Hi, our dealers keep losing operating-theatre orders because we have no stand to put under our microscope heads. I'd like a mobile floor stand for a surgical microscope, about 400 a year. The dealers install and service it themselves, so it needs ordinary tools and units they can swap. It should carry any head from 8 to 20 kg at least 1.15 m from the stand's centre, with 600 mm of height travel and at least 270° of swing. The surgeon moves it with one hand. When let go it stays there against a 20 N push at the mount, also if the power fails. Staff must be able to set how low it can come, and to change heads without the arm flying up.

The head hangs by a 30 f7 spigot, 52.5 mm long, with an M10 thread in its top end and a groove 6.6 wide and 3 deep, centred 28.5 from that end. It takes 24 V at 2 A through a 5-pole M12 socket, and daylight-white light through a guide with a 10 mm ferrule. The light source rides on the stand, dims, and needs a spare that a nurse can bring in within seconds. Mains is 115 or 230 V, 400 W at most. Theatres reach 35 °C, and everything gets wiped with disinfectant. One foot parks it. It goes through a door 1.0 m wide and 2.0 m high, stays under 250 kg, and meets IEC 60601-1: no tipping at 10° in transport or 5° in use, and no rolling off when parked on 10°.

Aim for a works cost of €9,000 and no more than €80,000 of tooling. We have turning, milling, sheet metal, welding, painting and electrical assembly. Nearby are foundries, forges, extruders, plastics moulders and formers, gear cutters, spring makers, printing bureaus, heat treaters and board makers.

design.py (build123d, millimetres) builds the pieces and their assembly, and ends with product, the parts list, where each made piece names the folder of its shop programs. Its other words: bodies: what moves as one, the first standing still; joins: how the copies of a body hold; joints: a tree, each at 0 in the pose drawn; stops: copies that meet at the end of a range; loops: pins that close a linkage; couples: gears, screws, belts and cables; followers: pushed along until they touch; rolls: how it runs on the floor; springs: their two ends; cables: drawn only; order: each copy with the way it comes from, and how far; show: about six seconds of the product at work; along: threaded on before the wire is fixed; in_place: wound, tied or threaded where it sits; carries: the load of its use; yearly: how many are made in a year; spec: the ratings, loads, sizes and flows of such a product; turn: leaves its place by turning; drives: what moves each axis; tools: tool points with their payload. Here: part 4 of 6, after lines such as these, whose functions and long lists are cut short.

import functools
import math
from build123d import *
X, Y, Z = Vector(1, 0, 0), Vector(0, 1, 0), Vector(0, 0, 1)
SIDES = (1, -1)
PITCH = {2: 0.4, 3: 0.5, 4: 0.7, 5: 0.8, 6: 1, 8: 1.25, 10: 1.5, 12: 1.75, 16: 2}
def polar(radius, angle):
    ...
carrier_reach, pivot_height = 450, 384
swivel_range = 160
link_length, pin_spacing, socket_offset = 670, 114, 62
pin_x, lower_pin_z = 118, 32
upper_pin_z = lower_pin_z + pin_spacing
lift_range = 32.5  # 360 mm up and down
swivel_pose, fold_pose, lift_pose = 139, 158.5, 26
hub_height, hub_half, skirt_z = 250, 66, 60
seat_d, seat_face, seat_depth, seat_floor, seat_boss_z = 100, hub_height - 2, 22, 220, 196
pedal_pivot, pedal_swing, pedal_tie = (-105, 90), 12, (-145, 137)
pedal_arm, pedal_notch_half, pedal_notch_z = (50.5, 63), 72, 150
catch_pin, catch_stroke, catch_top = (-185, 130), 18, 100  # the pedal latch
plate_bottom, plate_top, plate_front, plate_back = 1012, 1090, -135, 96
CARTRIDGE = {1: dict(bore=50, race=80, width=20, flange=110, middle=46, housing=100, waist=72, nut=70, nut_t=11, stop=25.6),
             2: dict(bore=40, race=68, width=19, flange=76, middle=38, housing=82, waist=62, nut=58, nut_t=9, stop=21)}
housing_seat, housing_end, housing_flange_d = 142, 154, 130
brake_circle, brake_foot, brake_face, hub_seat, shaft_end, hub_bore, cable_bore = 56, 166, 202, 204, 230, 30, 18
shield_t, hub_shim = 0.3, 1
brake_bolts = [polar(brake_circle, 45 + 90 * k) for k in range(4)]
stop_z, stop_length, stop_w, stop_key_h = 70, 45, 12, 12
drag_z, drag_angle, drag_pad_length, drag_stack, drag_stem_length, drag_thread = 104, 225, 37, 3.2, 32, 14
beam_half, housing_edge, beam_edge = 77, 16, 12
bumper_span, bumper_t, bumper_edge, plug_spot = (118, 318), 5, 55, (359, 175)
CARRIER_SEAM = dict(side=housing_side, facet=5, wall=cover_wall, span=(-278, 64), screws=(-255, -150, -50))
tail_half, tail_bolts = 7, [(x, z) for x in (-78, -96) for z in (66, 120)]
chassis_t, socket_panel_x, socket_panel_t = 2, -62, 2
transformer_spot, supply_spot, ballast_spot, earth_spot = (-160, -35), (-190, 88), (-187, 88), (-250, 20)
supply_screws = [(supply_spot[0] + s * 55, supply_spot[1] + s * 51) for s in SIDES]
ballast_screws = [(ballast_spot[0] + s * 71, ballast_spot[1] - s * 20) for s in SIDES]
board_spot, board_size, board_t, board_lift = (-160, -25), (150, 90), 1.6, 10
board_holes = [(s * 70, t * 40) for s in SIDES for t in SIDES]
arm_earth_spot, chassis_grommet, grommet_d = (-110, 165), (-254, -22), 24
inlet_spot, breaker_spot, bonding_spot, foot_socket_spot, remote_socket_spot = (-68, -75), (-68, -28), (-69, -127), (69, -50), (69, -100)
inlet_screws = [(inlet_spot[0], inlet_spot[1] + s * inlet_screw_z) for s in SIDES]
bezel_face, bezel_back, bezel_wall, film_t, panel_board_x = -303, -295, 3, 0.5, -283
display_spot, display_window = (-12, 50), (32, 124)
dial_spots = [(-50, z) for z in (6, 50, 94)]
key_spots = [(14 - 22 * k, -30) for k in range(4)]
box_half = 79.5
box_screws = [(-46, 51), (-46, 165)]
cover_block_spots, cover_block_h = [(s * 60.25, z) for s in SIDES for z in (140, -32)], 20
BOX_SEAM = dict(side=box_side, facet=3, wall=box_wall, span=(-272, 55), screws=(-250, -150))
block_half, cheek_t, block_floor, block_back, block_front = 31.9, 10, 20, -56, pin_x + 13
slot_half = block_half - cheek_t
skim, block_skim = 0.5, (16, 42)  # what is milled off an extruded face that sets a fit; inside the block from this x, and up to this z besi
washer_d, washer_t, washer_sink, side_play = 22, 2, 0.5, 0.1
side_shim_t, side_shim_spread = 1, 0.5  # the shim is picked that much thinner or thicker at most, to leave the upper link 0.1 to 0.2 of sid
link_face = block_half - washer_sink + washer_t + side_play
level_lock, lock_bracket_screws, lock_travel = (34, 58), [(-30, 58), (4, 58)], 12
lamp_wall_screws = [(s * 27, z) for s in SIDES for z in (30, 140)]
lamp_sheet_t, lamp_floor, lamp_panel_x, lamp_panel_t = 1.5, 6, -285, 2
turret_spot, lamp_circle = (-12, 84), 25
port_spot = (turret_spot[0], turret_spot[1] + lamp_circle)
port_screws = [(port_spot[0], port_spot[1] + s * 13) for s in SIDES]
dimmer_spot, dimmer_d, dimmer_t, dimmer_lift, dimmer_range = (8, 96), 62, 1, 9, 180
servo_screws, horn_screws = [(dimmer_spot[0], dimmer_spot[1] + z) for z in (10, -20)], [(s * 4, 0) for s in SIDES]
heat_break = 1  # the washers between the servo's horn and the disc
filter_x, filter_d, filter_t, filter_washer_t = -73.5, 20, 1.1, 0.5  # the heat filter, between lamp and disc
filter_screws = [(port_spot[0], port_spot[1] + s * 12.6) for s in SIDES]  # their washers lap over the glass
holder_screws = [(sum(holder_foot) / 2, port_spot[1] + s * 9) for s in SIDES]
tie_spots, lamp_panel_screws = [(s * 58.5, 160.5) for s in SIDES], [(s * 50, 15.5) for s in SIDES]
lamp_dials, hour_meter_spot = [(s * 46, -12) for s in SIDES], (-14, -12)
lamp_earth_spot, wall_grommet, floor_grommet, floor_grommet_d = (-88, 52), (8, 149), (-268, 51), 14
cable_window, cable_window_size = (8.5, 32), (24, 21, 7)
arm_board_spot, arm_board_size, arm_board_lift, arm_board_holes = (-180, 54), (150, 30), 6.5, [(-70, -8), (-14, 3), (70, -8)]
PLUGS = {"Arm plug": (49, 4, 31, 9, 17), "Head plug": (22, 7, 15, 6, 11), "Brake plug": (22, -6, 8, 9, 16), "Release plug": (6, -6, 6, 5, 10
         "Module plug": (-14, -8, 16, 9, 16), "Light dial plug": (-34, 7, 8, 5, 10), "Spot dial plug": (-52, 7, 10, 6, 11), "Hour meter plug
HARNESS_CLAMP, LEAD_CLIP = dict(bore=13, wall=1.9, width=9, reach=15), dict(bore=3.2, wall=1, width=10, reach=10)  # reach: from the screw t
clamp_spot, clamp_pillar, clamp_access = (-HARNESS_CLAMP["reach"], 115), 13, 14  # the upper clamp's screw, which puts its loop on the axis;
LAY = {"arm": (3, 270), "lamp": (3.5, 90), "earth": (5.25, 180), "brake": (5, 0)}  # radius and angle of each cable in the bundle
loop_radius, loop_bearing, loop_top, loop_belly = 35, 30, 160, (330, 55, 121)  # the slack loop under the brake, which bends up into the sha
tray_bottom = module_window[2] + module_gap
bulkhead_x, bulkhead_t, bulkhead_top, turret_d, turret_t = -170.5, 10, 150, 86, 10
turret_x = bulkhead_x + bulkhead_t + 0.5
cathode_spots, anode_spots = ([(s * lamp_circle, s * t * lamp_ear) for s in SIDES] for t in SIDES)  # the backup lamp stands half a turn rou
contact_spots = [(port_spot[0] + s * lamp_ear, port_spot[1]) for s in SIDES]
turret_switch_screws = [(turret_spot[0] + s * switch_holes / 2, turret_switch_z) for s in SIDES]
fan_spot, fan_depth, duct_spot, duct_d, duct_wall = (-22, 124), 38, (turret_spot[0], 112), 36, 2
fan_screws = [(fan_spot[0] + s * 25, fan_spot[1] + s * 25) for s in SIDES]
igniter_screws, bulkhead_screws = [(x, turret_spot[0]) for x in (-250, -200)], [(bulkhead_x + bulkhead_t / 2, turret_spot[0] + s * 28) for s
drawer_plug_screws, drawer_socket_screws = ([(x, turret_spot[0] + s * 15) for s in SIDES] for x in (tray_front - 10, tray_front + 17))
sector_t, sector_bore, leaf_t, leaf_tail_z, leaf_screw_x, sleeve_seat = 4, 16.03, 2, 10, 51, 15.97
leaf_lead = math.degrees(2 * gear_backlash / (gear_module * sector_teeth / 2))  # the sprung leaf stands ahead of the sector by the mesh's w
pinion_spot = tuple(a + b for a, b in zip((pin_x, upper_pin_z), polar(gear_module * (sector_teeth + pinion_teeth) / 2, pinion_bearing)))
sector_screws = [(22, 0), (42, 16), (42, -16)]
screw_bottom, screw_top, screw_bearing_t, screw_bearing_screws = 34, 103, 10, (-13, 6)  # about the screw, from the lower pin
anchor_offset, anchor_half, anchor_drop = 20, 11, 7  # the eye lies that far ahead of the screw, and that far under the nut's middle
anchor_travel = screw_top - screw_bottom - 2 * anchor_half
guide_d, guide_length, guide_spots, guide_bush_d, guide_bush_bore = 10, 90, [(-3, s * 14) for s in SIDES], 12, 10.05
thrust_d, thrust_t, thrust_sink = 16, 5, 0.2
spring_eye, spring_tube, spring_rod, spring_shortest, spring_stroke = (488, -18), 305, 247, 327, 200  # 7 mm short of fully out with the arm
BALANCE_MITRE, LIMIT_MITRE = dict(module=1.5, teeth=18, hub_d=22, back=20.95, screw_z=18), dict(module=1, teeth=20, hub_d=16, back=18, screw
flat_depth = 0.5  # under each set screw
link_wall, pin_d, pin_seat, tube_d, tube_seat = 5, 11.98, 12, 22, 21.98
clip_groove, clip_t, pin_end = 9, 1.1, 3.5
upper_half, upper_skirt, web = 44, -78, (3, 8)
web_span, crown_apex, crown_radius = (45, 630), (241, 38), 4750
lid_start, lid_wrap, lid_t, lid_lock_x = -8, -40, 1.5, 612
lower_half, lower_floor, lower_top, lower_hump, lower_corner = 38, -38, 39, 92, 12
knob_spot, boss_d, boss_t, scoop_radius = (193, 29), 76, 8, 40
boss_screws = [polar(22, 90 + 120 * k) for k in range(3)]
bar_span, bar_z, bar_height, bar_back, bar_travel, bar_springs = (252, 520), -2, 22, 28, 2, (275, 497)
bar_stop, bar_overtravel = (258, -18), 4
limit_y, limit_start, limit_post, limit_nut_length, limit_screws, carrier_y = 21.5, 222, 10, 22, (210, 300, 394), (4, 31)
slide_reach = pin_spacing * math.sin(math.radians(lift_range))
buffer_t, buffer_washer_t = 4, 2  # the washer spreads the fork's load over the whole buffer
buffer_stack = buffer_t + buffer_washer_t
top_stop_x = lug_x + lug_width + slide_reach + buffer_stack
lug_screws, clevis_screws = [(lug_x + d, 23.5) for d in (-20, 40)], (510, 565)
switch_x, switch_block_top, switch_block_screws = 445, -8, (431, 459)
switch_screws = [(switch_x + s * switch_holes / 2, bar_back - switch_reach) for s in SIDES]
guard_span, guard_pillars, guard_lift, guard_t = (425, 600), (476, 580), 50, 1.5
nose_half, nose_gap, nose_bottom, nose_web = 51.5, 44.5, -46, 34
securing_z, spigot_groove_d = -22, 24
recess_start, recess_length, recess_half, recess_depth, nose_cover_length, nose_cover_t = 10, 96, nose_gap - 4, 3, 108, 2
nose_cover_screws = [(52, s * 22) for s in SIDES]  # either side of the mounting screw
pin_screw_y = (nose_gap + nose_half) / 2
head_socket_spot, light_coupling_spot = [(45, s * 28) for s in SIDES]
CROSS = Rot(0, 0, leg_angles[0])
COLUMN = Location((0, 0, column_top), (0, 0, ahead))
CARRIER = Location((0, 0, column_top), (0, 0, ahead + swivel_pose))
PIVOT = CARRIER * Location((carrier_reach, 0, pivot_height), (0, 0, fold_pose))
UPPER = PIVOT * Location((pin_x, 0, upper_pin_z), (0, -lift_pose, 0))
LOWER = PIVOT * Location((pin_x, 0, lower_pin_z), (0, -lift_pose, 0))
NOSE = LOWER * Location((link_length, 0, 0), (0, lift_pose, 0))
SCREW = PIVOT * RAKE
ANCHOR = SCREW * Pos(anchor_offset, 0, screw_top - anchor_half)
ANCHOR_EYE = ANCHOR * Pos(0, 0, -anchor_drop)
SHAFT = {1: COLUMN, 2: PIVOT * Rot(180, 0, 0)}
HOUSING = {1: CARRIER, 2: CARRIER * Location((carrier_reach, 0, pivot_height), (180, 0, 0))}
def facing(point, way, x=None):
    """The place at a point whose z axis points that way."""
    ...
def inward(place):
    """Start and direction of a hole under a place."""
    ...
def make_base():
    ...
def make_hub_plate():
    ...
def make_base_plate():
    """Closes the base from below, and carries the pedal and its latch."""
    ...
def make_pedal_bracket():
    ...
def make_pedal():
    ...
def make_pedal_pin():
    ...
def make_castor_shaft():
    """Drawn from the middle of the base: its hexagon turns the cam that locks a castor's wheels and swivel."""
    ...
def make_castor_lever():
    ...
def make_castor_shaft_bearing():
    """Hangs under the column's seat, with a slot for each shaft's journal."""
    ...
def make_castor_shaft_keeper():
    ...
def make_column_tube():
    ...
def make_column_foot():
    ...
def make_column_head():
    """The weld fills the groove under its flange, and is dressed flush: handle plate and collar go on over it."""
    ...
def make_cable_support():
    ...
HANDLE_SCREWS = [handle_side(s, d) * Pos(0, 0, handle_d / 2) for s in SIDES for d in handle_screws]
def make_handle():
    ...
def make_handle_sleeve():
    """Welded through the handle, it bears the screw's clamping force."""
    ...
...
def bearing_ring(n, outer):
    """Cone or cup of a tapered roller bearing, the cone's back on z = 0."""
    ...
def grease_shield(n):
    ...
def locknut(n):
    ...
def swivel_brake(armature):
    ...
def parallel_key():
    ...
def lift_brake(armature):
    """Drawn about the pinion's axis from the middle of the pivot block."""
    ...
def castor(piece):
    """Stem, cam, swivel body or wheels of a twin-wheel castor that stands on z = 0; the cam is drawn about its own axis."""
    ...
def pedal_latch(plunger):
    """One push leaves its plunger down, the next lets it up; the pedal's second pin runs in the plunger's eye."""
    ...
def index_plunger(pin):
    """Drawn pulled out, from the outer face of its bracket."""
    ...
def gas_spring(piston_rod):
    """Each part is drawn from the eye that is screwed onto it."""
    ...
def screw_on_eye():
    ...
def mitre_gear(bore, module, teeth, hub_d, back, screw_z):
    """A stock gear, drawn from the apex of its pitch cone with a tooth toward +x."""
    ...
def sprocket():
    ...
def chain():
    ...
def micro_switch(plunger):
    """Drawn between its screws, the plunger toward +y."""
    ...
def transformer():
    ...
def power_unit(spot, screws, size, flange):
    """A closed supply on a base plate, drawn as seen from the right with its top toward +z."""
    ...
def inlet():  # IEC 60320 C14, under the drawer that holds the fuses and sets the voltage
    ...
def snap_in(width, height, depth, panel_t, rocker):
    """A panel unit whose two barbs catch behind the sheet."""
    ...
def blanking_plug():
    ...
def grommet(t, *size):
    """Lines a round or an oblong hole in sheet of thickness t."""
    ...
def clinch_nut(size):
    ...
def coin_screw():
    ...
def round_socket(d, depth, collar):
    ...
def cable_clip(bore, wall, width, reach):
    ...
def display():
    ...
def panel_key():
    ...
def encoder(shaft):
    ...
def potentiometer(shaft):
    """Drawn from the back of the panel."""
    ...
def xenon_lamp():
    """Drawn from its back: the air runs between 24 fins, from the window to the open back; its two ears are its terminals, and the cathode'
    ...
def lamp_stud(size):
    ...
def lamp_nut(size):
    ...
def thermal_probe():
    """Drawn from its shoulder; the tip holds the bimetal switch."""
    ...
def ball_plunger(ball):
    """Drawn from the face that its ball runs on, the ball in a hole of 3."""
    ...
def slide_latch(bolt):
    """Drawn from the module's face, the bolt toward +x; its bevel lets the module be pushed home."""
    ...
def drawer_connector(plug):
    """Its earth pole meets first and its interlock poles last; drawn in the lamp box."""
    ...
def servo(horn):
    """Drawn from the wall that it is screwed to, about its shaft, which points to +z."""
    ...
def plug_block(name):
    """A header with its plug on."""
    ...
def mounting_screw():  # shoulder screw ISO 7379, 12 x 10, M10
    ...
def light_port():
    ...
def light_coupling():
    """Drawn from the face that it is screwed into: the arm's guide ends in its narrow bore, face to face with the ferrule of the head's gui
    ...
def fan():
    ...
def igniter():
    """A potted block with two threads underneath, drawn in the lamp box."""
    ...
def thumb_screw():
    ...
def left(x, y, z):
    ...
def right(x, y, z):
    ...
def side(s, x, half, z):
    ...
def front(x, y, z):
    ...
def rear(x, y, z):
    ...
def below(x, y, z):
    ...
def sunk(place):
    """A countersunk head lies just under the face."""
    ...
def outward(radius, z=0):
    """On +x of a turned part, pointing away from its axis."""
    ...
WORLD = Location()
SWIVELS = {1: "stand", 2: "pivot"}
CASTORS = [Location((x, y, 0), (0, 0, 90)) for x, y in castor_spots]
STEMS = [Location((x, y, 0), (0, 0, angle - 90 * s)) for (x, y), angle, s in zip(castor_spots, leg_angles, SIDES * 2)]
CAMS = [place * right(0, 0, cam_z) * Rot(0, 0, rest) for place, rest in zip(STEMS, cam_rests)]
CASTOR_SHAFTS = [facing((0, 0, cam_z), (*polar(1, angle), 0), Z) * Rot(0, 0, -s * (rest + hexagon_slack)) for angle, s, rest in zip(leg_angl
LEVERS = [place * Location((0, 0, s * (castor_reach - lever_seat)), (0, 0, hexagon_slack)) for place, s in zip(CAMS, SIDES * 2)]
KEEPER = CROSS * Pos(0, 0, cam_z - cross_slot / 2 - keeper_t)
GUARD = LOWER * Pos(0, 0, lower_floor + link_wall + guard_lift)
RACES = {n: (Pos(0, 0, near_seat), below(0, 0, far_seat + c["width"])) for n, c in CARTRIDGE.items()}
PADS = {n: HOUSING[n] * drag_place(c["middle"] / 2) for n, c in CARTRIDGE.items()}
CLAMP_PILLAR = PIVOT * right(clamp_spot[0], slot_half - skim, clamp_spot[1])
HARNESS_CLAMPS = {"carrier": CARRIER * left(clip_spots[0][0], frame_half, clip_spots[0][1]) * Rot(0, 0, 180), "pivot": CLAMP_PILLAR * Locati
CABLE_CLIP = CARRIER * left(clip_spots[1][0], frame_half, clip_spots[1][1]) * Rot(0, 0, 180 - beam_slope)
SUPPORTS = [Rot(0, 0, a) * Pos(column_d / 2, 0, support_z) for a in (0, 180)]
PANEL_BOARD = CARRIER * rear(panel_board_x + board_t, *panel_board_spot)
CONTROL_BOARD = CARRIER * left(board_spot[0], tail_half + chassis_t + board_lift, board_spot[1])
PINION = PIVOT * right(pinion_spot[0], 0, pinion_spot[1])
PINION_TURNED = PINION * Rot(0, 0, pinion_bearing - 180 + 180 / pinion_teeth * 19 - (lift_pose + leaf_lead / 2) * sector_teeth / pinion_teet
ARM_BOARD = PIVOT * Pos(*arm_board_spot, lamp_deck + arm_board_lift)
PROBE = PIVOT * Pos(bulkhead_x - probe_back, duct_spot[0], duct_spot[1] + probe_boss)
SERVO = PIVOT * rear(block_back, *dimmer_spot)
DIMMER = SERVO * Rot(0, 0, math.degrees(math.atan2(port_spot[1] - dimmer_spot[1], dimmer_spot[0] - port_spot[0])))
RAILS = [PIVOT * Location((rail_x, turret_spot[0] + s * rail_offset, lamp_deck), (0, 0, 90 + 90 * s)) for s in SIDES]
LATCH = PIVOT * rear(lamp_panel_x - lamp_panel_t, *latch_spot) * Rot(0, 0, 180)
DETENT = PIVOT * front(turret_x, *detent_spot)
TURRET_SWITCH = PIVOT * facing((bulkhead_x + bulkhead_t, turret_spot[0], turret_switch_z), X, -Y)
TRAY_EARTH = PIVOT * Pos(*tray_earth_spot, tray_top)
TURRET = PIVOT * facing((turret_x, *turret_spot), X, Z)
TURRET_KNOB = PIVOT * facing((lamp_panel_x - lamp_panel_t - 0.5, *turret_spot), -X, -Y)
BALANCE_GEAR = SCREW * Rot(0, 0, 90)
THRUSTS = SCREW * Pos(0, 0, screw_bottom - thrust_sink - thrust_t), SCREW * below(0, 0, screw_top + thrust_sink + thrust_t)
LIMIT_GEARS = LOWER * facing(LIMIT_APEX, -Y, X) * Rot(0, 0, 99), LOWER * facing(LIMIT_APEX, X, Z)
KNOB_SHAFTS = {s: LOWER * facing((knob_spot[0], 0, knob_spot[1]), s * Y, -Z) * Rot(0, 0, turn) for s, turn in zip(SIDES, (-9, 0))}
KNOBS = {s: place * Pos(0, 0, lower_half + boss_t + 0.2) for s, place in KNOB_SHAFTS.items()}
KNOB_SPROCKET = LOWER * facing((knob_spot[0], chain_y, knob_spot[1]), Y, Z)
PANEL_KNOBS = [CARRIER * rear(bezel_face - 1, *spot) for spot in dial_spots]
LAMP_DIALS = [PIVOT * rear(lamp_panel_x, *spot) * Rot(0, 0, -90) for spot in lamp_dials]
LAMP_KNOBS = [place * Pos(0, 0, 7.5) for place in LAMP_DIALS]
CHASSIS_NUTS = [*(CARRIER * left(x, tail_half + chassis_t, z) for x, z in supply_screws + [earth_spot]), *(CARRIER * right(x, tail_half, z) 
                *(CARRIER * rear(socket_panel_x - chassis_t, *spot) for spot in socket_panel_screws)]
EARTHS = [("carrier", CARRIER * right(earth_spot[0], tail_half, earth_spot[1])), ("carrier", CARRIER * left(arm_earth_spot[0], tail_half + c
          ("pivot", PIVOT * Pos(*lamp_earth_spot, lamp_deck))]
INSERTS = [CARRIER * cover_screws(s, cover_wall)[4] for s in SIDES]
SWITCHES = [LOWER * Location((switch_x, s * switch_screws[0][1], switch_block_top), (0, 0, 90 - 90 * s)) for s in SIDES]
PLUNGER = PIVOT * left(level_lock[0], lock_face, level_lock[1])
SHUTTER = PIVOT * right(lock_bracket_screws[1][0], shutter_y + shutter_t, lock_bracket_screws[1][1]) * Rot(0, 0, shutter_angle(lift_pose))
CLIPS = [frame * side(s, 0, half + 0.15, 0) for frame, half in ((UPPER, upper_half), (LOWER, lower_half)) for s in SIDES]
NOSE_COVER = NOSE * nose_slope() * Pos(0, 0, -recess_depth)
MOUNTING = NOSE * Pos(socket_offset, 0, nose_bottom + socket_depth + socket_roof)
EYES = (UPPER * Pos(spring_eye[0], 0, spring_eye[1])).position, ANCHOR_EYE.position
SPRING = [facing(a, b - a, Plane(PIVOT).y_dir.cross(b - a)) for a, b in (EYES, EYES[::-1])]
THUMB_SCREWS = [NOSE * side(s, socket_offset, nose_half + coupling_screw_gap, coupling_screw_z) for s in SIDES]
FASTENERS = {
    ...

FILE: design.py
    "Lamp wall screw": ("ISO4762 M5x10", [("pivot", PIVOT * rear(block_back - lamp_sheet_t, *p)) for p in lamp_wall_screws]),
    "Front tie screw": ("ISO7380 M4x10", [("pivot", PIVOT * front(block_back, *p)) for p in tie_spots]),
    "Rear tie screw": ("ISO7380 M4x10", [("pivot", PIVOT * rear(lamp_panel_x - lamp_panel_t, *p)) for p in tie_spots]),
    "Lamp panel screw": ("ISO7380 M3x6", [("pivot", PIVOT * rear(lamp_panel_x - lamp_panel_t, *p)) for p in lamp_panel_screws]),
    "Fan screw": ("ISO7380 M4x10", [("lamp module", PIVOT * rear(lamp_panel_x - lamp_panel_t, *p)) for p in fan_screws]),
    "Duct screw": ("ISO4762 M4x12", [("lamp module", PIVOT * front(lamp_panel_x + fan_depth + 3, *p)) for p in fan_screws]),
    "Port screw": ("ISO7380 M3x6", [("pivot", PIVOT * rear(block_back - lamp_sheet_t, *p)) for p in port_screws]),
    "Servo screw": ("ISO4762 M2x5", [("pivot", PIVOT * rear(block_back - lamp_sheet_t, *p)) for p in servo_screws]),
    "Dimmer screw": ("ISO4762 M2x5", [("dimmer", DIMMER * Pos(x, y, dimmer_lift + dimmer_t)) for x, y in horn_screws]),
    "Holder screw": ("ISO7380 M3x8", [("pivot", PIVOT * front(block_back, *p)) for p in holder_screws]),
    "Filter screw": ("ISO7380 M3x6", [("pivot", PIVOT * rear(filter_x - filter_washer_t, *p)) for p in filter_screws]),
    "Tray screw": ("ISO10642 M3x8", [("lamp module", PIVOT * sunk(below(x, y, tray_bottom))) for x, y in igniter_screws + drawer_plug_screws]),
    "Bulkhead screw": ("ISO10642 M3x12", [("lamp module", PIVOT * sunk(below(x, y, tray_bottom))) for x, y in bulkhead_screws]),
    "Turret switch screw": ("ISO4762 M2x12", [("lamp module", PIVOT * front(bulkhead_x + bulkhead_t + 6.5, *p)) for p in turret_switch_screws]),
    "Rail screw": ("ISO7380 M4x10", [("pivot", PIVOT * below(x, y, lamp_floor)) for x, y in rail_screw_spots() + drawer_socket_screws]),
    "Arm board screw": ("ISO7380 M3x6", [("pivot", ARM_BOARD * Pos(x, y, board_t)) for x, y in arm_board_holes]),
    "Lamp cover screw": ("ISO7380 M4x10", [("pivot", PIVOT * side(s, x, box_half, z)) for s in SIDES for x, z in box_screws]),
    "Cover block screw": ("ISO7380 M3x10", [("pivot", PIVOT * rear(lamp_panel_x - lamp_panel_t, *p)) for p in cover_block_spots]),
    "Lamp strap screw": ("ISO7380 M4x8", [("pivot", PIVOT * p * Pos(0, 0, 0.25)) for s in SIDES for p in seam_screws(BOX_SEAM, s)]),  # the formed wall is that much thicker here
    "Turret screw": ("ISO4026 M5x16", [("turret", TURRET * left(0, 4.98 - flat_depth + 16, turret_t / 2))]),
    "Turret knob screw": ("ISO4026 M5x12", [("turret", TURRET_KNOB * outward(4.98 - flat_depth + 12, 7))]),
    "Knob screw": ("ISO4026 M5x12", [(body, KNOBS[s] * outward(3.99 - flat_depth + 12, 6)) for s, body in ((-1, "balance knob"), (1, "limit knob"))]),
    "Dial screw": ("ISO4026 M3x8", [(f"{kind} knob {k}", place * outward(1.5 + 8, 5)) for kind, places in (("panel", PANEL_KNOBS), ("lamp", LAMP_KNOBS)) for k, place in enumerate(places, 1)]),
    "Gear screw": ("ISO4026 M4x5", [(body, place * outward(radius - flat_depth + 5, z)) for body, place, radius, z in (
        ("balance screw", BALANCE_GEAR, 3.99, BALANCE_MITRE["screw_z"]), ("limit knob", LIMIT_GEARS[0], 3.99, LIMIT_MITRE["screw_z"]),
        ("limit screw", LIMIT_GEARS[1], 2.99, LIMIT_MITRE["screw_z"]), ("balance knob", KNOB_SPROCKET, 3.99, 7))]),
    "Bush dowel": ("ISO2338 4x24", [("lower link", LOWER * right(top_stop_x + limit_post + 2, carrier_y[1] - 1, knob_spot[1]))]),
    "Anchor pin": ("ISO2338 8x26", [("anchor", ANCHOR_EYE * left(0, -13, 0))]),
    "Clevis pin": ("ISO2338 8x26", [("upper link", UPPER * left(spring_eye[0], -13, spring_eye[1]))]),
    "Clevis screw": ("ISO4762 M8x20", [("upper link", UPPER * Pos(x, 0, web[1])) for x in clevis_screws]),
    "Lug screw": ("ISO4762 M6x16", [("upper link", UPPER * Pos(x, y, web[1])) for x, y in lug_screws]),
    "Sector screw": ("ISO10642 M5x10", [("upper link", UPPER * sunk(sector_place(upper_half) * Pos(x, y))) for x, y in sector_screws]),
    "Leaf screw": ("ISO4026 M5x10", [("upper link", UPPER * below(leaf_screw_x, -link_face - leaf_t / 2, leaf_tail_z - 10))]),
    "Lid screw": ("ISO7380 M4x8", [("upper link", UPPER * on_lid(crown_apex[0]))]),
    "Boss screw": ("ISO10642 M4x12", [("lower link", LOWER * sunk(side(s, knob_spot[0] + x, lower_half + boss_t, knob_spot[1] + z))) for s in SIDES for x, z in boss_screws]),
    "Floor screw": ("ISO10642 M5x14", [("lower link", LOWER * sunk(below(x, y, lower_floor))) for x, y in limit_screw_spots() + [(x, 0) for x in switch_block_screws]]),
    "Switch screw": ("ISO4762 M2x12", [("lower link", LOWER * Pos(x, s * y, switch_block_top + 6.5)) for s in SIDES for x, y in switch_screws]),
    "Guard screw": ("ISO7380 M4x8", [("lower link", GUARD * Pos(x, 0, guard_t)) for x in guard_pillars]),
    "Nose pin screw": ("ISO4026 M3x8", [("nose", NOSE * rear(-5 - 8, pin_screw_y, z)) for z in (pin_spacing, 0)]),
    "Securing screw": ("ISO4026 M6x25", [("nose", NOSE * side(s, socket_offset, spigot_groove_d / 2 + 0.2 + 25, securing_z)) for s in SIDES]),
    "Nose cover screw": ("ISO7380 M3x8", [("nose", NOSE_COVER * Pos(x, y, nose_cover_t)) for x, y in nose_cover_screws]),
}


def fitted(name):
    kind, places = FASTENERS[name]
    return [place * standard(kind) for _, place in places]


if __name__ == "__main__":
    drag_stem, drag_pad, dial_knob, needle_bearing = make_drag_stem(), make_drag_pad(), make_dial_knob(), ring(12.03, 16, 10)
    support, peg, screw_bearing, tie_rod, nose_pin, bearing_tube = make_cable_support(), make_peg(), make_screw_bearing(), make_tie_rod(), make_nose_pin(), make_bearing_tube()
    knob_boss, knob_shaft, release_bar, bar_spring, sleeve, key = make_knob_boss(), make_knob_shaft(), make_release_bar(), make_bar_spring(), make_handle_sleeve(), make_stop_key()
    cover_block, module_rail, on_arm_board = make_cover_block(), make_module_rail(), lambda name: ARM_BOARD * Pos(*PLUGS[name][:2], board_t) * plug_block(name)
    castor_shaft, castor_lever, pedal_pin = make_castor_shaft(), make_castor_lever(), make_pedal_pin()
    panel_face, lamp_face = socket_panel_x + socket_panel_t, lamp_panel_x - lamp_panel_t
    assembly = Compound(children=[
        WORLD * make_base(),  # Base-1
        *[place * castor("stem") for place in STEMS],  # Castor stem
        *[place * castor("cam") for place in CAMS],  # Castor cam
        *[place * castor("body") for place in CASTORS],  # Castor body
        *[place * castor("wheels") for place in CASTORS],  # Castor wheels
        Pos(0, 0, hub_height) * make_hub_plate(),  # Hub plate-1
        WORLD * make_base_plate(),  # Base plate-1
        WORLD * make_pedal_bracket(),  # Pedal bracket-1
        *[place * castor_shaft for place in CASTOR_SHAFTS],  # Castor shaft
        *[place * castor_lever for place in LEVERS],  # Castor lever
        CROSS * make_castor_shaft_bearing(),  # Castor shaft bearing-1
        KEEPER * make_castor_shaft_keeper(),  # Castor shaft keeper-1
        Pos(0, catch_pin[0], 0) * pedal_latch(False),  # Pedal latch-1
        Pos(0, catch_pin[0], 0) * pedal_latch(True),  # Pedal latch plunger-1
        WORLD * make_pedal(),  # Pedal-1
        *[front(0, *spot) * pedal_pin for spot in (pedal_pivot, catch_pin)],  # Pedal pin
        *[facing((s * (pedal_arm[1] + 0.35), *spot), s * X, Y) * e_clip(8, 1) for spot in (pedal_pivot, catch_pin) for s in SIDES],  # Pedal clip
        Pos(0, 0, seat_face) * make_column_foot(),  # Column foot-1
        WORLD * make_column_tube(),  # Column tube-1
        COLUMN * make_column_head(),  # Column head-1
        *[place * support for place in SUPPORTS],  # Cable support
        WORLD * make_handle_plate(),  # Handle plate-1
        WORLD * make_handle(),  # Handle-1
        *[place * sleeve for place in HANDLE_SCREWS],  # Handle sleeve
        *[peg_place(s) * peg for s in SIDES],  # Peg
        Pos(0, 0, plate_top) * make_collar(),  # Collar-1
        SHAFT[1] * make_column_shaft(),  # Column shaft-1
        SHAFT[2] * make_elbow_shaft(),  # Elbow shaft-1
        HOUSING[1] * make_column_housing(),  # Column housing-1
        HOUSING[2] * make_elbow_housing(),  # Elbow housing-1
        *[SHAFT[1] * place * bearing_ring(1, False) for place in RACES[1]],  # Column bearing cone
        *[HOUSING[1] * place * bearing_ring(1, True) for place in RACES[1]],  # Column bearing cup
        *[SHAFT[2] * place * bearing_ring(2, False) for place in RACES[2]],  # Elbow bearing cone
        *[HOUSING[2] * place * bearing_ring(2, True) for place in RACES[2]],  # Elbow bearing cup
        SHAFT[1] * Pos(RACES[1][1].position) * grease_shield(1),  # Column grease shield-1
        SHAFT[2] * Pos(RACES[2][1].position) * grease_shield(2),  # Elbow grease shield-1
        SHAFT[1] * Pos(RACES[1][1].position + shield_t * Z) * locknut(1),  # Column locknut-1
        SHAFT[2] * Pos(RACES[2][1].position + shield_t * Z) * locknut(2),  # Elbow locknut-1
        *[SHAFT[n] * Pos(c["middle"] / 2, 0, 0) * key for n, c in CARTRIDGE.items()],  # Stop key
        HOUSING[1] * Location((0, 0, stop_z), (0, 0, 180)) * make_column_stop(),  # Column stop-1
        HOUSING[2] * Location((0, 0, stop_z), (0, 0, 180)) * make_elbow_stop(),  # Elbow stop-1
        *[SHAFT[n] * Pos(0, 0, hub_seat - hub_shim) * ring(hub_bore + 0.1, 42, hub_shim) for n in SWIVELS],  # Brake shim
        *[SHAFT[n] * parallel_key() for n in SWIVELS],  # Brake key
        *[HOUSING[n] * Pos(x, y, housing_end) * pillar(brake_foot - housing_end, 6, 10, 10, 9) for n in SWIVELS for x, y in brake_bolts],  # Brake pillar
        *[HOUSING[n] * swivel_brake(False) for n in SWIVELS],  # Swivel brake magnet
        *[SHAFT[n] * swivel_brake(True) for n in SWIVELS],  # Swivel brake armature
        *[HOUSING[n] * drag_place(c["housing"] / 2) * drag_stem for n, c in CARTRIDGE.items()],  # Drag stem
        *[place * drag_pad for place in PADS.values()],  # Drag pad
        *[place * Pos(0, 0, drag_pad_length) * ring(5.2, 10, drag_stack) for place in PADS.values()],  # Drag springs
        CARRIER * make_carrier_frame(),  # Carrier frame-1
        CABLE_CLIP * cable_clip(**LEAD_CLIP),  # Cable clip-1
        *[place * cable_clip(**HARNESS_CLAMP) for place in HARNESS_CLAMPS.values()],  # Harness clamp
        CLAMP_PILLAR * pillar(clamp_pillar, stud=8),  # Clamp pillar-1
        CARRIER * make_chassis(),  # Chassis-1
        *[place * clinch_nut(4) for place in CHASSIS_NUTS],  # Chassis nut
        CARRIER * left(chassis_grommet[0], tail_half, chassis_grommet[1]) * grommet(chassis_t, grommet_d),  # Chassis grommet-1
        CARRIER * right(transformer_spot[0], tail_half, transformer_spot[1]) * transformer(),  # Transformer-1
        CARRIER * right(supply_spot[0], tail_half, supply_spot[1]) * power_unit(supply_spot, supply_screws, (122, 90, 38), (122, 112)),  # Power supply-1
        CARRIER * left(ballast_spot[0], tail_half + chassis_t, ballast_spot[1]) * power_unit(ballast_spot, [(x, 2 * ballast_spot[1] - z) for x, z in ballast_screws], (130, 92, 60), (152, 92)),  # Lamp supply-1
        *[place * ring(4.3, 9, 0.8) for _, place in [*EARTHS, ("lamp module", TRAY_EARTH)]],  # Earth washer
        *[CONTROL_BOARD * Pos(x, y, -board_lift - chassis_t) * ring(3, 4.2, board_lift + chassis_t) for x, y in board_holes],  # Board standoff
        CONTROL_BOARD * make_control_board(),  # Control board-1
        CARRIER * make_connector_panel(),  # Connector panel-1
        *[CARRIER * rear(socket_panel_x, *spot) * clinch_nut(3) for spot in inlet_screws],  # Inlet nut
        CARRIER * front(panel_face, *inlet_spot) * inlet(),  # Mains inlet-1
        CARRIER * front(panel_face, *breaker_spot) * snap_in(22, 22, 40, socket_panel_t, True),  # Mains switch-1
        CARRIER * front(panel_face, *bonding_spot) * spun((0, -12), (3, -12, 0.6), (3, 0), (7, 0), (7, 4, 0.5), (3, 4), (3, 18, 1), (0, 18)),  # Bonding pin-1
        CARRIER * rear(socket_panel_x, *bonding_spot) * earth_lug(),  # Earth lug-1
        CARRIER * rear(socket_panel_x - 0.8, *bonding_spot) * nut(6, 10, 5.2),  # Bonding nut-1

        *[CARRIER * front(panel_face, *spot) * round_socket(18, 20, 4) for spot in (foot_socket_spot, remote_socket_spot)],  # Panel socket
        *[CARRIER * rear(socket_panel_x, *spot) * nut(18, 22, 3) for spot in (foot_socket_spot, remote_socket_spot)],  # Socket nut
        CARRIER * make_bezel(),  # Bezel-1
        *[place * spun((2, -4), (2.5, -4), (2.5, 0), (2, 0)) for place in INSERTS],  # Bezel insert
        CARRIER * make_keypad_film(),  # Keypad film-1
        CARRIER * make_legend_film(),  # Legend film-1
        PANEL_BOARD * make_panel_board(),  # Panel board-1
        CARRIER * rear(panel_board_x, *display_spot) * display(),  # Display-1
        *[CARRIER * rear(panel_board_x, *spot) * panel_key() for spot in key_spots],  # Panel key
        *[CARRIER * rear(panel_board_x, *spot) * encoder(False) for spot in dial_spots],  # Encoder
        *[CARRIER * rear(panel_board_x, *spot) * encoder(True) for spot in dial_spots],  # Encoder shaft
        *[place * dial_knob for place in PANEL_KNOBS],  # Panel knob
        CARRIER * make_left_carrier_cover(),  # Left carrier cover-1
        CARRIER * make_right_carrier_cover(),  # Right carrier cover-1
        CARRIER * seam_ridge(CARRIER_SEAM)[0] * make_carrier_strap(),  # Carrier strap-1
        CARRIER * make_bumper(),  # Bumper-1
        *[CARRIER * strip_place(s) * make_vent_strip() for s in SIDES],  # Vent strip
        CARRIER * left(plug_spot[0], beam_half, plug_spot[1]) * blanking_plug(),  # Cover plug-1
        PIVOT * make_pivot_block(),  # Pivot block-1
        *[PIVOT * side(s, pin_x, slot_half, z) * needle_bearing for z in (upper_pin_z, lower_pin_z) for s in SIDES],  # Block bearing
        *[PIVOT * side(s, pin_x, block_half - washer_sink, z) * ring(16.1, washer_d, washer_t) for z in (upper_pin_z, lower_pin_z) for s in SIDES],  # Thrust washer
        *[PIVOT * side(s, pinion_spot[0], block_half - 6, pinion_spot[1]) * ring(13.9, 22, 6) for s in SIDES],  # Pinion bearing outer ring
        *[PIVOT * side(s, pinion_spot[0], block_half - 6, pinion_spot[1]) * ring(10, 13.8, 6) for s in SIDES],  # Pinion bearing inner ring
        PINION * lift_brake(False),  # Lift brake magnet-1
        PINION_TURNED * lift_brake(True),  # Lift brake armature-1
        PINION_TURNED * make_pinion_shaft(),  # Pinion shaft-1
        *[SCREW * place * screw_bearing for place in (Pos(0, 0, screw_bottom - screw_bearing_t), below(0, 0, screw_top + screw_bearing_t))],  # Screw bearing
        *[place * ring(8.2, thrust_d, 3.4) for place in THRUSTS],  # Thrust bearing outer ring
        *[place * Pos(0, 0, 3.45) * ring(8.02, thrust_d - 0.2, thrust_t - 3.45) for place in THRUSTS],  # Thrust bearing inner ring
        *[SCREW * Pos(x, y, (screw_bottom + screw_top - guide_length) / 2) * spun((0, 0), (guide_d / 2, 0, 1), (guide_d / 2, guide_length, 1), (0, guide_length)) for x, y in guide_spots],  # Guide rod
        BALANCE_GEAR * Pos(0, 0, balance_foot) * make_balance_screw(),  # Balance screw-1
        BALANCE_GEAR * mitre_gear(8, **BALANCE_MITRE),  # Balance screw gear-1
        ANCHOR * make_anchor(),  # Anchor-1
        *[ANCHOR * Pos(x - anchor_offset, y, -10) * ring(guide_bush_bore, guide_bush_d + 0.04, 20) for x, y in guide_spots],  # Anchor bush
        PIVOT * left(pin_x, 0, lower_pin_z) * make_countershaft(),  # Countershaft-1
        SCREW * facing((0, 0, 0), Y, Z) * Rot(0, 0, 10) * mitre_gear(15, **{**BALANCE_MITRE, "screw_z": 0}),  # Countershaft gear-1
        PIVOT * make_lock_bracket(),  # Lock bracket-1
        PIVOT * left(lock_bracket_screws[1][0], block_half, lock_bracket_screws[1][1]) * make_shutter_hub(),  # Shutter hub-1
        SHUTTER * make_shutter(),  # Shutter-1
        PLUNGER * index_plunger(False),  # Level lock-1
        PLUNGER * index_plunger(True),  # Level lock knob-1
        PIVOT * make_lamp_chassis(),  # Lamp chassis-1
        *[PIVOT * front(lamp_panel_x + lamp_sheet_t, *spot) * clinch_nut(3) for spot in lamp_panel_screws],  # Lamp chassis nut
        PIVOT * below(*lamp_earth_spot, lamp_floor) * clinch_nut(4),  # Lamp earth nut-1
        PIVOT * rear(block_back, *wall_grommet) * grommet(lamp_sheet_t, grommet_d),  # Lamp grommet-1
        PIVOT * Pos(*floor_grommet, lamp_floor) * grommet(lamp_sheet_t, floor_grommet_d),  # Floor grommet-1
        PIVOT * rear(block_back, *cable_window) * grommet(lamp_sheet_t, *cable_window_size),  # Window grommet-1
        PIVOT * make_lamp_panel(),  # Lamp panel-1
        *[PIVOT * front(lamp_panel_x, *spot) * tie_rod for spot in tie_spots],  # Tie rod
        PIVOT * front(block_back, *port_spot) * light_port(),  # Light guide port-1
        SERVO * servo(False),  # Dimmer servo-1
        DIMMER * servo(True),  # Dimmer servo horn-1
        *[DIMMER * Pos(x, y, dimmer_lift - heat_break) * ring(2.2, 4.4, heat_break) for x, y in horn_screws],  # Dimmer washer
        DIMMER * Pos(0, 0, dimmer_lift) * make_dimmer_disc(),  # Dimmer disc-1
        PIVOT * make_filter_holder(),  # Filter holder-1
        PIVOT * front(filter_x, *port_spot) * spun((0, 0), (filter_d / 2, 0), (filter_d / 2, filter_t), (0, filter_t)),  # Heat filter-1
        *[PIVOT * rear(filter_x, *spot) * ring(3.2, 7, filter_washer_t) for spot in filter_screws],  # Filter washer
        *[PIVOT * Pos(x, y, lamp_floor) * ring(3, 4.2, arm_board_lift + lamp_sheet_t) for x, y in arm_board_standoffs()],  # Arm board standoff
        ARM_BOARD * make_arm_board(),  # Arm board-1
        on_arm_board("Arm plug"),  # Arm plug-1
        on_arm_board("Head plug"),  # Head plug-1
        on_arm_board("Brake plug"),  # Brake plug-1
        on_arm_board("Release plug"),  # Release plug-1
        on_arm_board("Dimmer plug"),  # Dimmer plug-1
        on_arm_board("Module plug"),  # Module plug-1
        on_arm_board("Light dial plug"),  # Light dial plug-1
        on_arm_board("Spot dial plug"),  # Spot dial plug-1
        on_arm_board("Hour meter plug"),  # Hour meter plug-1
        *[place * module_rail for place in RAILS],  # Module rail
        PIVOT * drawer_connector(False),  # Drawer socket-1
        PIVOT * make_module_tray(),  # Module tray-1
        PIVOT * drawer_connector(True),  # Drawer plug-1
        LATCH * slide_latch(False),  # Module latch-1
        LATCH * slide_latch(True),  # Module latch bolt-1
        PIVOT * front(lamp_panel_x, *fan_spot) * fan(),  # Fan-1
        PIVOT * front(lamp_panel_x + fan_depth, *fan_spot) * make_lamp_duct(),  # Lamp duct-1
        PIVOT * igniter(),  # Igniter-1
        PIVOT * make_bulkhead(),  # Bulkhead-1
        *[PIVOT * front(turret_x, *spot) * spun((0, -24), (2, -24), (2, -14.5), (4.5, -14.5), (4.5, -10.5), (3, -10.5), (3, -0.5), (2, -0.5), (2, 0, 0.3), (0, 0)) for spot in contact_spots],  # Lamp contact
        PROBE * spun((3, -5), (3.5, -5), (3.5, 0), (3, 0)),  # Probe insert-1
        PROBE * thermal_probe(),  # Thermal cut-out-1
        TURRET_SWITCH * micro_switch(False),  # Turret switch-1
        TURRET_SWITCH * micro_switch(True),  # Turret switch plunger-1
        TRAY_EARTH * spun((0, -lamp_panel_t), (2.02, -lamp_panel_t), (2.02, 0), (2, 0), (2, 8, 0.4), (0, 8)),  # Earth stud-1
        TRAY_EARTH * Pos(0, 0, 0.8) * nut(4, 7, 3.2),  # Earth nut-1
        DETENT * ball_plunger(False),  # Detent-1
        DETENT * ball_plunger(True),  # Detent ball-1
        PIVOT * front(lamp_panel_x, *turret_spot) * spun((5.02, -2), (6, -2, 0.3), (6, 0), (9, 0), (9, 2), (5.02, 2)),  # Turret bush-1
        TURRET * make_turret(),  # Turret-1
        TURRET * Rot(0, 0, 90) * make_turret_shaft(),  # Turret shaft-1
        *[TURRET * Pos(x, y) * lamp_stud(3) for x, y in cathode_spots],  # Lamp stud
        *[TURRET * Pos(x, y) * lamp_stud(4) for x, y in anode_spots],  # Anode stud
        *[TURRET * Rot(0, 0, angle) * Pos(lamp_circle, 0, turret_t) * xenon_lamp() for angle in (0, 180)],  # Xenon lamp
        *[TURRET * Pos(x, y, turret_t + 1.5) * lamp_nut(3) for x, y in cathode_spots],  # Lamp nut
        *[TURRET * Pos(x, y, turret_t + 1.5) * lamp_nut(4) for x, y in anode_spots],  # Anode nut
        TURRET_KNOB * Pos(0, 0, -0.5) * ring(10.5, 20, 0.5),  # Turret washer-1
        TURRET_KNOB * make_turret_knob(),  # Turret knob-1
        *[PIVOT * rear(lamp_panel_x, *spot) * potentiometer(False) for spot in lamp_dials],  # Potentiometer
        *[place * potentiometer(True) for place in LAMP_DIALS],  # Potentiometer shaft
        *[PIVOT * rear(lamp_face, *spot) * nut(7, 10, 2) for spot in lamp_dials],  # Potentiometer nut
        *[place * dial_knob for place in LAMP_KNOBS],  # Lamp knob
        PIVOT * rear(lamp_face, *hour_meter_spot) * snap_in(26, 8, 20, lamp_panel_t, False),  # Hour meter-1
        *[PIVOT * side(s, x, block_half, z) * pillar(45) for s in SIDES for x, z in box_screws],  # Cover pillar
        PIVOT * make_left_lamp_cover(),  # Left lamp cover-1
        PIVOT * make_right_lamp_cover(),  # Right lamp cover-1
        *[PIVOT * Location((0, 0, z), (180 * (y < 0), 0, 0)) * cover_block for y, z in cover_block_spots],  # Cover block
        PIVOT * seam_ridge(BOX_SEAM)[0] * make_lamp_strap(),  # Lamp strap-1
        UPPER * make_upper_link(),  # Upper link-1
        UPPER * left(0, 0, 0) * make_upper_pin(),  # Upper pin-1
        UPPER * right(0, -link_face - 0.1, 0) * make_sector_sleeve(),  # Sector sleeve-1
        UPPER * sector_place(link_face + leaf_t) * make_sector(),  # Sector-1
        UPPER * sector_place(link_face) * Rot(0, 0, leaf_lead) * make_sector_leaf(),  # Sector leaf-1
        UPPER * left(0, link_face, 0) * make_pin_spacer(),  # Pin spacer-1
        UPPER * right(0, upper_half - link_wall + skim, 0) * ring(16.1, washer_d, side_shim_t),  # Side shim-1
        *[place * e_clip(clip_groove, clip_t) for place in CLIPS],  # Pin clip
        UPPER * make_clevis(),  # Clevis-1
        UPPER * make_stop_lug(),  # Stop lug-1
        SPRING[0] * gas_spring(False),  # Gas spring cylinder-1
        SPRING[1] * gas_spring(True),  # Gas spring rod-1
        *[place * screw_on_eye() for place in SPRING],  # Spring eye
        UPPER * Pos(crown_apex[0], 0, web[1]) * pillar(crown_apex[1] - web[1]),  # Lid pillar-1
        UPPER * make_duct_lid(),  # Duct lid-1
        UPPER * on_lid(lid_lock_x) * coin_screw(),  # Lid lock-1
        UPPER * on_lid(lid_lock_x, -15.5) * ring(4, 9, 15.5),  # Lid buffer-1
        LOWER * make_lower_link(),  # Lower link-1
        LOWER * left(0, 0, 0) * make_lower_pin(),  # Lower pin-1
        *[frame * left(link_length, 0, 0) * bearing_tube for frame in (UPPER, LOWER)],  # Bearing tube
        *[frame * side(s, link_length, nose_gap - 10.1, 0) * needle_bearing for frame in (UPPER, LOWER) for s in SIDES],  # Nose bearing
        *[LOWER * side(s, knob_spot[0], lower_half, knob_spot[1]) * Rot(0, 0, 90 + 90 * s) * knob_boss for s in SIDES],  # Knob boss
        *[place * knob_shaft for place in KNOB_SHAFTS.values()],  # Knob shaft
        KNOBS[-1] * make_balance_knob(),  # Balance knob-1
        KNOB_SPROCKET * sprocket(),  # Knob sprocket-1
        LOWER * chain(),  # Chain-1
        KNOBS[1] * make_limit_knob(),  # Limit knob-1
        *[place * Pos(0, 0, lower_half - 17.08) * e_clip(7, 0.9) for place in KNOB_SHAFTS.values()],  # Knob clip
        LIMIT_GEARS[0] * mitre_gear(8, **LIMIT_MITRE),  # Limit knob gear-1
        LIMIT_GEARS[1] * mitre_gear(6, **LIMIT_MITRE),  # Limit screw gear-1
        LOWER * make_limit_carrier(),  # Limit carrier-1
        LIMIT_GEARS[1] * Pos(0, 0, limit_start + 0.05 - knob_spot[0]) * make_limit_screw(),  # Limit screw-1
        LOWER * front(top_stop_x, limit_y, knob_spot[1]) * ring(6.03, 12.02, limit_post),  # Limit bush-1
        LOWER * front(limit_start, limit_y, knob_spot[1]) * make_limit_nut(),  # Limit nut-1
        *[LOWER * front(x, limit_y, knob_spot[1]) * ring(10.5, 20, buffer_t) for x in (limit_start + limit_nut_length, top_stop_x - buffer_t)],  # Limit buffer
        *[LOWER * front(x, limit_y, knob_spot[1]) * ring(10.5, 20, buffer_washer_t) for x in (limit_start + limit_nut_length + buffer_t, top_stop_x - buffer_stack)],  # Buffer washer
        *[LOWER * side(s, sum(bar_span) / 2, bar_back, bar_z) * release_bar for s in SIDES],  # Release bar
        *[LOWER * left(x, -bar_back, bar_z) * bar_spring for x in bar_springs],  # Bar spring
        LOWER * Pos(*bar_stop, lower_floor + link_wall) * pillar(30),  # Bar stop-1
        LOWER * make_switch_block(),  # Switch block-1
        *[place * micro_switch(False) for place in SWITCHES],  # Release switch
        *[place * micro_switch(True) for place in SWITCHES],  # Release switch plunger
        *[LOWER * Pos(x, 0, lower_floor + link_wall) * pillar(guard_lift) for x in guard_pillars],  # Guard pillar
        GUARD * make_cable_guard(),  # Cable guard-1
        NOSE * make_nose(),  # Nose-1
        *[NOSE * left(0, 0, z) * nose_pin for z in (pin_spacing, 0)],  # Nose pin
        NOSE * below(*head_socket_spot, nose_bottom) * round_socket(12, 12, 3),  # Head socket-1
        NOSE * below(*light_coupling_spot, nose_bottom) * light_coupling(),  # Light guide coupling-1
        *[place * thumb_screw() for place in THUMB_SCREWS],  # Coupling screw
        MOUNTING * ring(12.1, 18, 1.5),  # Mounting washer-1
        MOUNTING * Pos(0, 0, 1.5) * mounting_screw(),  # Mounting screw-1
        NOSE_COVER * make_nose_cover(),  # Nose cover-1
        *fitted("Base plate screw"),  # Base plate screw
        *fitted("Bracket screw"),  # Bracket screw
        *fitted("Pedal latch screw"),  # Pedal latch screw
        *fitted("Stem screw"),  # Stem screw
        *fitted("Lever screw"),  # Lever screw
        *fitted("Keeper screw"),  # Keeper screw
        *fitted("Column bolt"),  # Column bolt
        *fitted("Support screw"),  # Support screw
        *fitted("Plate screw"),  # Plate screw
        *fitted("Handle screw"),  # Handle screw
        *fitted("Flange screw"),  # Flange screw
        *fitted("Housing screw"),  # Housing screw
        *fitted("Brake screw"),  # Brake screw
        *fitted("Hub screw"),  # Hub screw
        *fitted("Drag screw"),  # Drag screw
        *fitted("Clip screw"),  # Clip screw
        *fitted("Chassis screw"),  # Chassis screw
        *fitted("Transformer screw"),  # Transformer screw
        *fitted("Supply screw"),  # Supply screw
        *fitted("Ballast screw"),  # Ballast screw
        *fitted("Earth screw"),  # Earth screw
        *fitted("Board screw"),  # Board screw
        *fitted("Connector panel screw"),  # Connector panel screw
        *fitted("Inlet screw"),  # Inlet screw
        *fitted("Bezel screw"),  # Bezel screw
        *fitted("Panel board screw"),  # Panel board screw
        *fitted("Cover screw"),  # Cover screw
        *fitted("Rear cover screw"),  # Rear cover screw
        *fitted("Carrier strap screw"),  # Carrier strap screw
        *fitted("Block bolt"),  # Block bolt
        *fitted("Lift brake screw"),  # Lift brake screw
        *fitted("Lift hub screw"),  # Lift hub screw
        *fitted("Screw bearing screw"),  # Screw bearing screw
        *fitted("Lock bracket screw"),  # Lock bracket screw
        *fitted("Shutter dowel"),  # Shutter dowel
        *fitted("Lamp wall screw"),  # Lamp wall screw
        *fitted("Front tie screw"),  # Front tie screw
        *fitted("Rear tie screw"),  # Rear tie screw
        *fitted("Lamp panel screw"),  # Lamp panel screw
        *fitted("Fan screw"),  # Fan screw
        *fitted("Duct screw"),  # Duct screw
        *fitted("Port screw"),  # Port screw
        *fitted("Servo screw"),  # Servo screw
        *fitted("Dimmer screw"),  # Dimmer screw
        *fitted("Holder screw"),  # Holder screw
        *fitted("Filter screw"),  # Filter screw
        *fitted("Tray screw"),  # Tray screw
        *fitted("Bulkhead screw"),  # Bulkhead screw
        *fitted("Turret switch screw"),  # Turret switch screw
        *fitted("Rail screw"),  # Rail screw
        *fitted("Arm board screw"),  # Arm board screw
        *fitted("Lamp cover screw"),  # Lamp cover screw
        *fitted("Cover block screw"),  # Cover block screw
        *fitted("Lamp strap screw"),  # Lamp strap screw
        *fitted("Turret screw"),  # Turret screw
        *fitted("Turret knob screw"),  # Turret knob screw
        *fitted("Knob screw"),  # Knob screw
        *fitted("Dial screw"),  # Dial screw
        *fitted("Gear screw"),  # Gear screw
        *fitted("Bush dowel"),  # Bush dowel
        *fitted("Anchor pin"),  # Anchor pin
        *fitted("Clevis pin"),  # Clevis pin
        *fitted("Clevis screw"),  # Clevis screw
        *fitted("Lug screw"),  # Lug screw
        *fitted("Sector screw"),  # Sector screw
        *fitted("Leaf screw"),  # Leaf screw
        *fitted("Lid screw"),  # Lid screw
        *fitted("Boss screw"),  # Boss screw
        *fitted("Floor screw"),  # Floor screw
        *fitted("Switch screw"),  # Switch screw
        *fitted("Guard screw"),  # Guard screw
        *fitted("Nose pin screw"),  # Nose pin screw
        *fitted("Securing screw"),  # Securing screw
        *fitted("Nose cover screw"),  # Nose cover screw
    ])


# The product

LIGHT, SHADE, DARK, BLACK, BLUE = "#d5d6d0", "#c3c5c1", "#55565c", "#17181a", "#2c4a9a"


def made(name, material, finish, **more):
    return {name: {"folder": name.lower().replace(" ", "_"), "material": material, "finish": finish, **more}}


def bought(names, what, finish, *grams, **more):
    """One unit; a unit that moves has a name and a mass for each of its parts."""
    return {name: {"bought": what, "finish": finish, "grams": g, **more} for name, g in zip(names.split(", "), grams)}


def point(frame, *xyz):
    return list((frame * Pos(*xyz)).position)


def way(frame, direction):
    return list((frame * Pos(direction)).position - frame.position)


def thread(male, d, start, direction, length, pitch=None):
    return {"male": male, "d": d, "pitch": pitch or PITCH[d], "from": list(Vector(start)), "to": list(Vector(start) + Vector(direction) * length)}


def copies(name, *numbers):
    return [f"{name}-{k}" for k in numbers]


def each(*names):
    """'Peg 2' stands for Peg-1 and Peg-2, 'Peg' for Peg-1, 'Peg-2' for itself."""
    out = []
    for name in names:
        stem, _, count = name.rpartition(" ")
        out += [name] if name[-2] == "-" else copies(stem, *range(1, int(count) + 1)) if count.isdigit() else [name + "-1"]
    return out


def body(name, *members):
    return {name: each(*members) + [f"{n}-{k}" for n, (_, places) in FASTENERS.items() for k, (owner, _) in enumerate(places, 1) if owner == name]}


def joined(how, one, *others):
    return [[*each(one), other, how] for other in each(*others)]


def joint(name, kind, on, moves, frame, at, axis, span=None, **more):
    return {"name": name, "type": kind, "on": on, "moves": moves, "at": point(frame, *at), "axis": way(frame, axis), **({"range": span} if span else {}), **more}


def stop(name, at, *between):
    return {"joint": name, "at": at, "between": each(*between)}


def way_in(frame, direction, travel):
    """One straight move, or a list of moves from the piece's place outward."""
    return {"path": [way(frame, move) for move in direction]} if isinstance(direction, list) else {"from": way(frame, direction), "travel": travel}


def put(frame, direction, travel, *names):
    return [{"put": each(*names), **way_in(frame, direction, travel)}]


def first(*names):
    return [{"put": each(*names)}]


def group(name, frame, direction, travel, *steps):
    return [{"group": name, "steps": sum(steps, [])}, {"put": ["@" + name], **way_in(frame, direction, travel)}]


def driven(name, *numbers, travel=None):
    """Steps that drive screws or dowels in along their own axes, those that point the same way together."""
    kind, places = FASTENERS[name]
    steps = {}
    for k in numbers or range(1, len(places) + 1):
        steps.setdefault(tuple(round(v, 7) for v in way(places[k - 1][1], Z)), []).append(f"{name}-{k}")
    return [{"put": names, "from": list(direction), "travel": travel or float(kind.split("x")[1]) + 12} for direction, names in steps.items()]


FRAMES = {"carrier": CARRIER, "pivot": PIVOT, "upper link": UPPER, "lower link": LOWER, "nose": NOSE, "lamp module": PIVOT}


def cable(d, colour, *route):
    """A route is a body's name followed by points in its frame, then the next body's. Three more numbers give the heading at a point."""
    owners, points, headings = [], [], []
    for item in route:
        if isinstance(item, str):
            owner = item
        else:
            owners.append(owner)
            points.append(Vector(point(FRAMES[owner], *item[:3])))
            headings.append(item[3:] and way(FRAMES[owner], item[3:]))
    legs = [b - a for a, b in zip(points, points[1:])]
    headings = [Vector(given) if given else u + v for given, u, v in zip(headings, legs[:1] + legs, legs + legs[-1:])]
    return {"d": d, "finish": colour + " plastic", "through": [[o, list(p), [round(v, 4) for v in h.normalized()]] for o, p, h in zip(owners, points, headings)]}


def laid(name, place, wind=0):
    """One cable's point and heading where the bundle runs along a place's z axis, wound round it by so many radians a millimetre."""
    x, y = polar(*LAY[name])
    return *point(place, x, y, 0), *way(place, (-y * wind, x * wind, 1))


def loop_ends(frame, place, bore, wall, width, reach):
    """The middles of the two ends of a clip's loop, in a link's frame."""
    return [(frame.inverse() * place * Pos(s * width / 2, reach, bore / 2 + wall)).position for s in SIDES]


def in_carrier_clamp(name):
    return [laid(name, facing(end, X, -Z)) for end in loop_ends(CARRIER, HARNESS_CLAMPS["carrier"], **HARNESS_CLAMP)]


def twist_run(name):
    """From the carrier's clamp to the pivot block's. A cable has the same place at both ends of the upright run, so it lies straight at the middle of the fold."""
    low, high = loop_ends(PIVOT, HARNESS_CLAMPS["pivot"], **HARNESS_CLAMP)
    wind = 4 * math.tan(math.radians(fold_pose) / 4) / (pivot_height + low.Z - loop_top)
    centre = Location((carrier_reach, 0, loop_top), (0, 0, -loop_bearing)) * Pos(-loop_radius, 0)
    foot, middle, top = (centre * Rot(0, angle, 0) * Location((loop_radius, 0, 0), (0, 0, loop_bearing)) for angle in (90, 45, 0))
    belly = Pos(loop_belly) * Rot(0, 0, -loop_bearing / 3) * Rot(0, 90, 0) * Rot(0, 0, loop_bearing / 2)
    return *in_carrier_clamp(name), laid(name, belly), laid(name, foot), laid(name, middle), laid(name, top, wind), "pivot", laid(name, Pos(low), wind), laid(name, Pos(high))

def swivel_steps(n, name):
    """From the shaft outward: far cone, locknut, key and brake."""
    frame = SHAFT[n]
    return (put(frame, Z, 110, f"{name} bearing cone-2") + put(frame, Z, 90, f"{name} grease shield") + put(frame, Z, 90, f"{name} locknut")
            + put(frame, Z, 40, f"Brake shim-{n}") + put(frame, X, 10, f"Brake key-{n}") + put(frame, Z, 100, *copies("Brake pillar", *range(4 * n - 3, 4 * n + 1)))
            + put(frame, Z, 70, f"Swivel brake magnet-{n}", f"Swivel brake armature-{n}") + driven("Brake screw", *range(4 * n - 3, 4 * n + 1), travel=160) + driven("Hub screw", n)
            + put(PADS[n], Z, 40, f"Drag stem-{n}") + put(PADS[n], Z, 70, f"Drag pad-{n}") + put(PADS[n], Z, 30, f"Drag springs-{n}") + driven("Drag screw", n))


balance_turns = 360 * anchor_travel / PITCH[12] + 4  # with the play of chain and gears
limit_travel, spring_length = 2 * slide_reach, (EYES[0] - EYES[1]).length
limit_turns = 360 * limit_travel / PITCH[10]
swivel_span, fold_span, lift_span = ([-half - pose, half - pose] for half, pose in ((swivel_range, swivel_pose), (swivel_range, fold_pose), (lift_range, lift_pose)))
unfolded = {"fold": -fold_pose}
WHEELS, DIALS = range(1, 5), range(1, 4)
CASTOR = "central-locking twin-wheel castor 125, 150 kg, polyurethane tread, stem 32 x 36; its sprung cam for a hexagon of 12 locks wheels and swivel from 28 degrees, with 3 N m"
MICRO_SWITCH = "subminiature changeover micro switch 24 V 1 A, overtravel plunger"
DRAWER = "blind-mate drawer connector, 2 x 20 A, earth and 4 signal poles, keyed"
GAS_SPRING = "gas spring 14/28, oil damped both ways, M8 studs, 2600 N, 200 mm stroke, 527 between its eyes"

product = {
    "name": "Floor stand for a surgical microscope",
    "yearly": 400,
    "pieces": {
        **made("Base", "cast iron", DARK + " paint"),
        **made("Hub plate", "steel DC01", "#45474d paint"),
        **made("Base plate", "mild steel S235", BLACK + " paint"),
        **made("Pedal bracket", "mild steel S235", "zinc steel"),
        **made("Pedal", "aluminium A356", BLACK + " paint"),
        **made("Castor shaft", "free-cutting steel 11SMnPb30", "zinc steel"),
        **made("Castor lever", "mild steel S235", "zinc steel"),
        **made("Castor shaft bearing", "acetal (POM)", BLACK + " plastic"),
        **made("Castor shaft keeper", "structural steel S355", "zinc steel"),
        **made("Pedal pin", "stainless steel 303", "stainless steel"),
        **made("Column foot", "mild steel S235", SHADE + " paint"),
        **made("Column tube", "mild steel S235", SHADE + " paint"),
        **made("Column head", "mild steel S235", SHADE + " paint"),
        **made("Cable support", "structural steel S355", SHADE + " paint"),
        **made("Handle plate", "aluminium A356", "#8d9096 paint", threads=[thread(False, 6, *inward(peg_place(s)), 12) for s in SIDES]),
        **made("Handle", "mild steel S235", BLACK + " paint"),
        **made("Handle sleeve", "mild steel S235", BLACK + " paint"),
        **made("Peg", "stainless steel 303", "stainless steel", threads=[thread(True, 6, (0, 0, -2.5), -Z, 7.5)]),
        **made("Collar", "ABS", "#45474d plastic"),
        **made("Column shaft", "steel C45", "blackened steel"),
        **made("Elbow shaft", "steel C45", "blackened steel"),
        **made("Column housing", "aluminium 6061-T6", "aluminium", threads=[thread(False, 14, *inward(drag_place(50)), 14, 1.5)]),
        **made("Elbow housing", "aluminium 6061-T6", "aluminium", threads=[thread(False, 14, *inward(drag_place(41)), 10, 1.5)]),
        **made("Stop key", "steel C45", "blackened steel"),
        **made("Column stop", "steel C45", "blackened steel"),
        **made("Elbow stop", "steel C45", "blackened steel"),
        **made("Drag stem", "free-cutting steel 11SMnPb30", "blackened steel", threads=[thread(True, 14, (0, 0, -2.5), -Z, drag_thread - 2.5, 1.5)]),
        **made("Drag pad", "phosphor bronze", "bronze"),
        **made("Carrier frame", "aluminium A356", "aluminium"),
        **made("Chassis", "galvanised steel DX51D", "zinc steel"),
        **made("Control board", "FR4", "green plastic"),
        **made("Connector panel", "steel DC01", "#6b6d72 paint"),
        **made("Bezel", "ABS V0", BLUE + " plastic"),
        **made("Keypad film", "PET", "#c9ccd0 plastic"),
        **made("Legend film", "PET", "#c9ccd0 plastic"),
        **made("Panel board", "FR4", "green plastic"),
        **made("Panel knob", "acetal (POM)", "#8d9096 plastic", folder="dial_knob"),
        **made("Lamp knob", "acetal (POM)", BLACK + " plastic", folder="dial_knob"),
        **made("Left carrier cover", "ABS V0", LIGHT + " plastic"),
        **made("Right carrier cover", "ABS V0", LIGHT + " plastic"),
        **made("Carrier strap", "aluminium 5052-H32", "aluminium"),
        **made("Bumper", "TPE", BLACK + " plastic"),
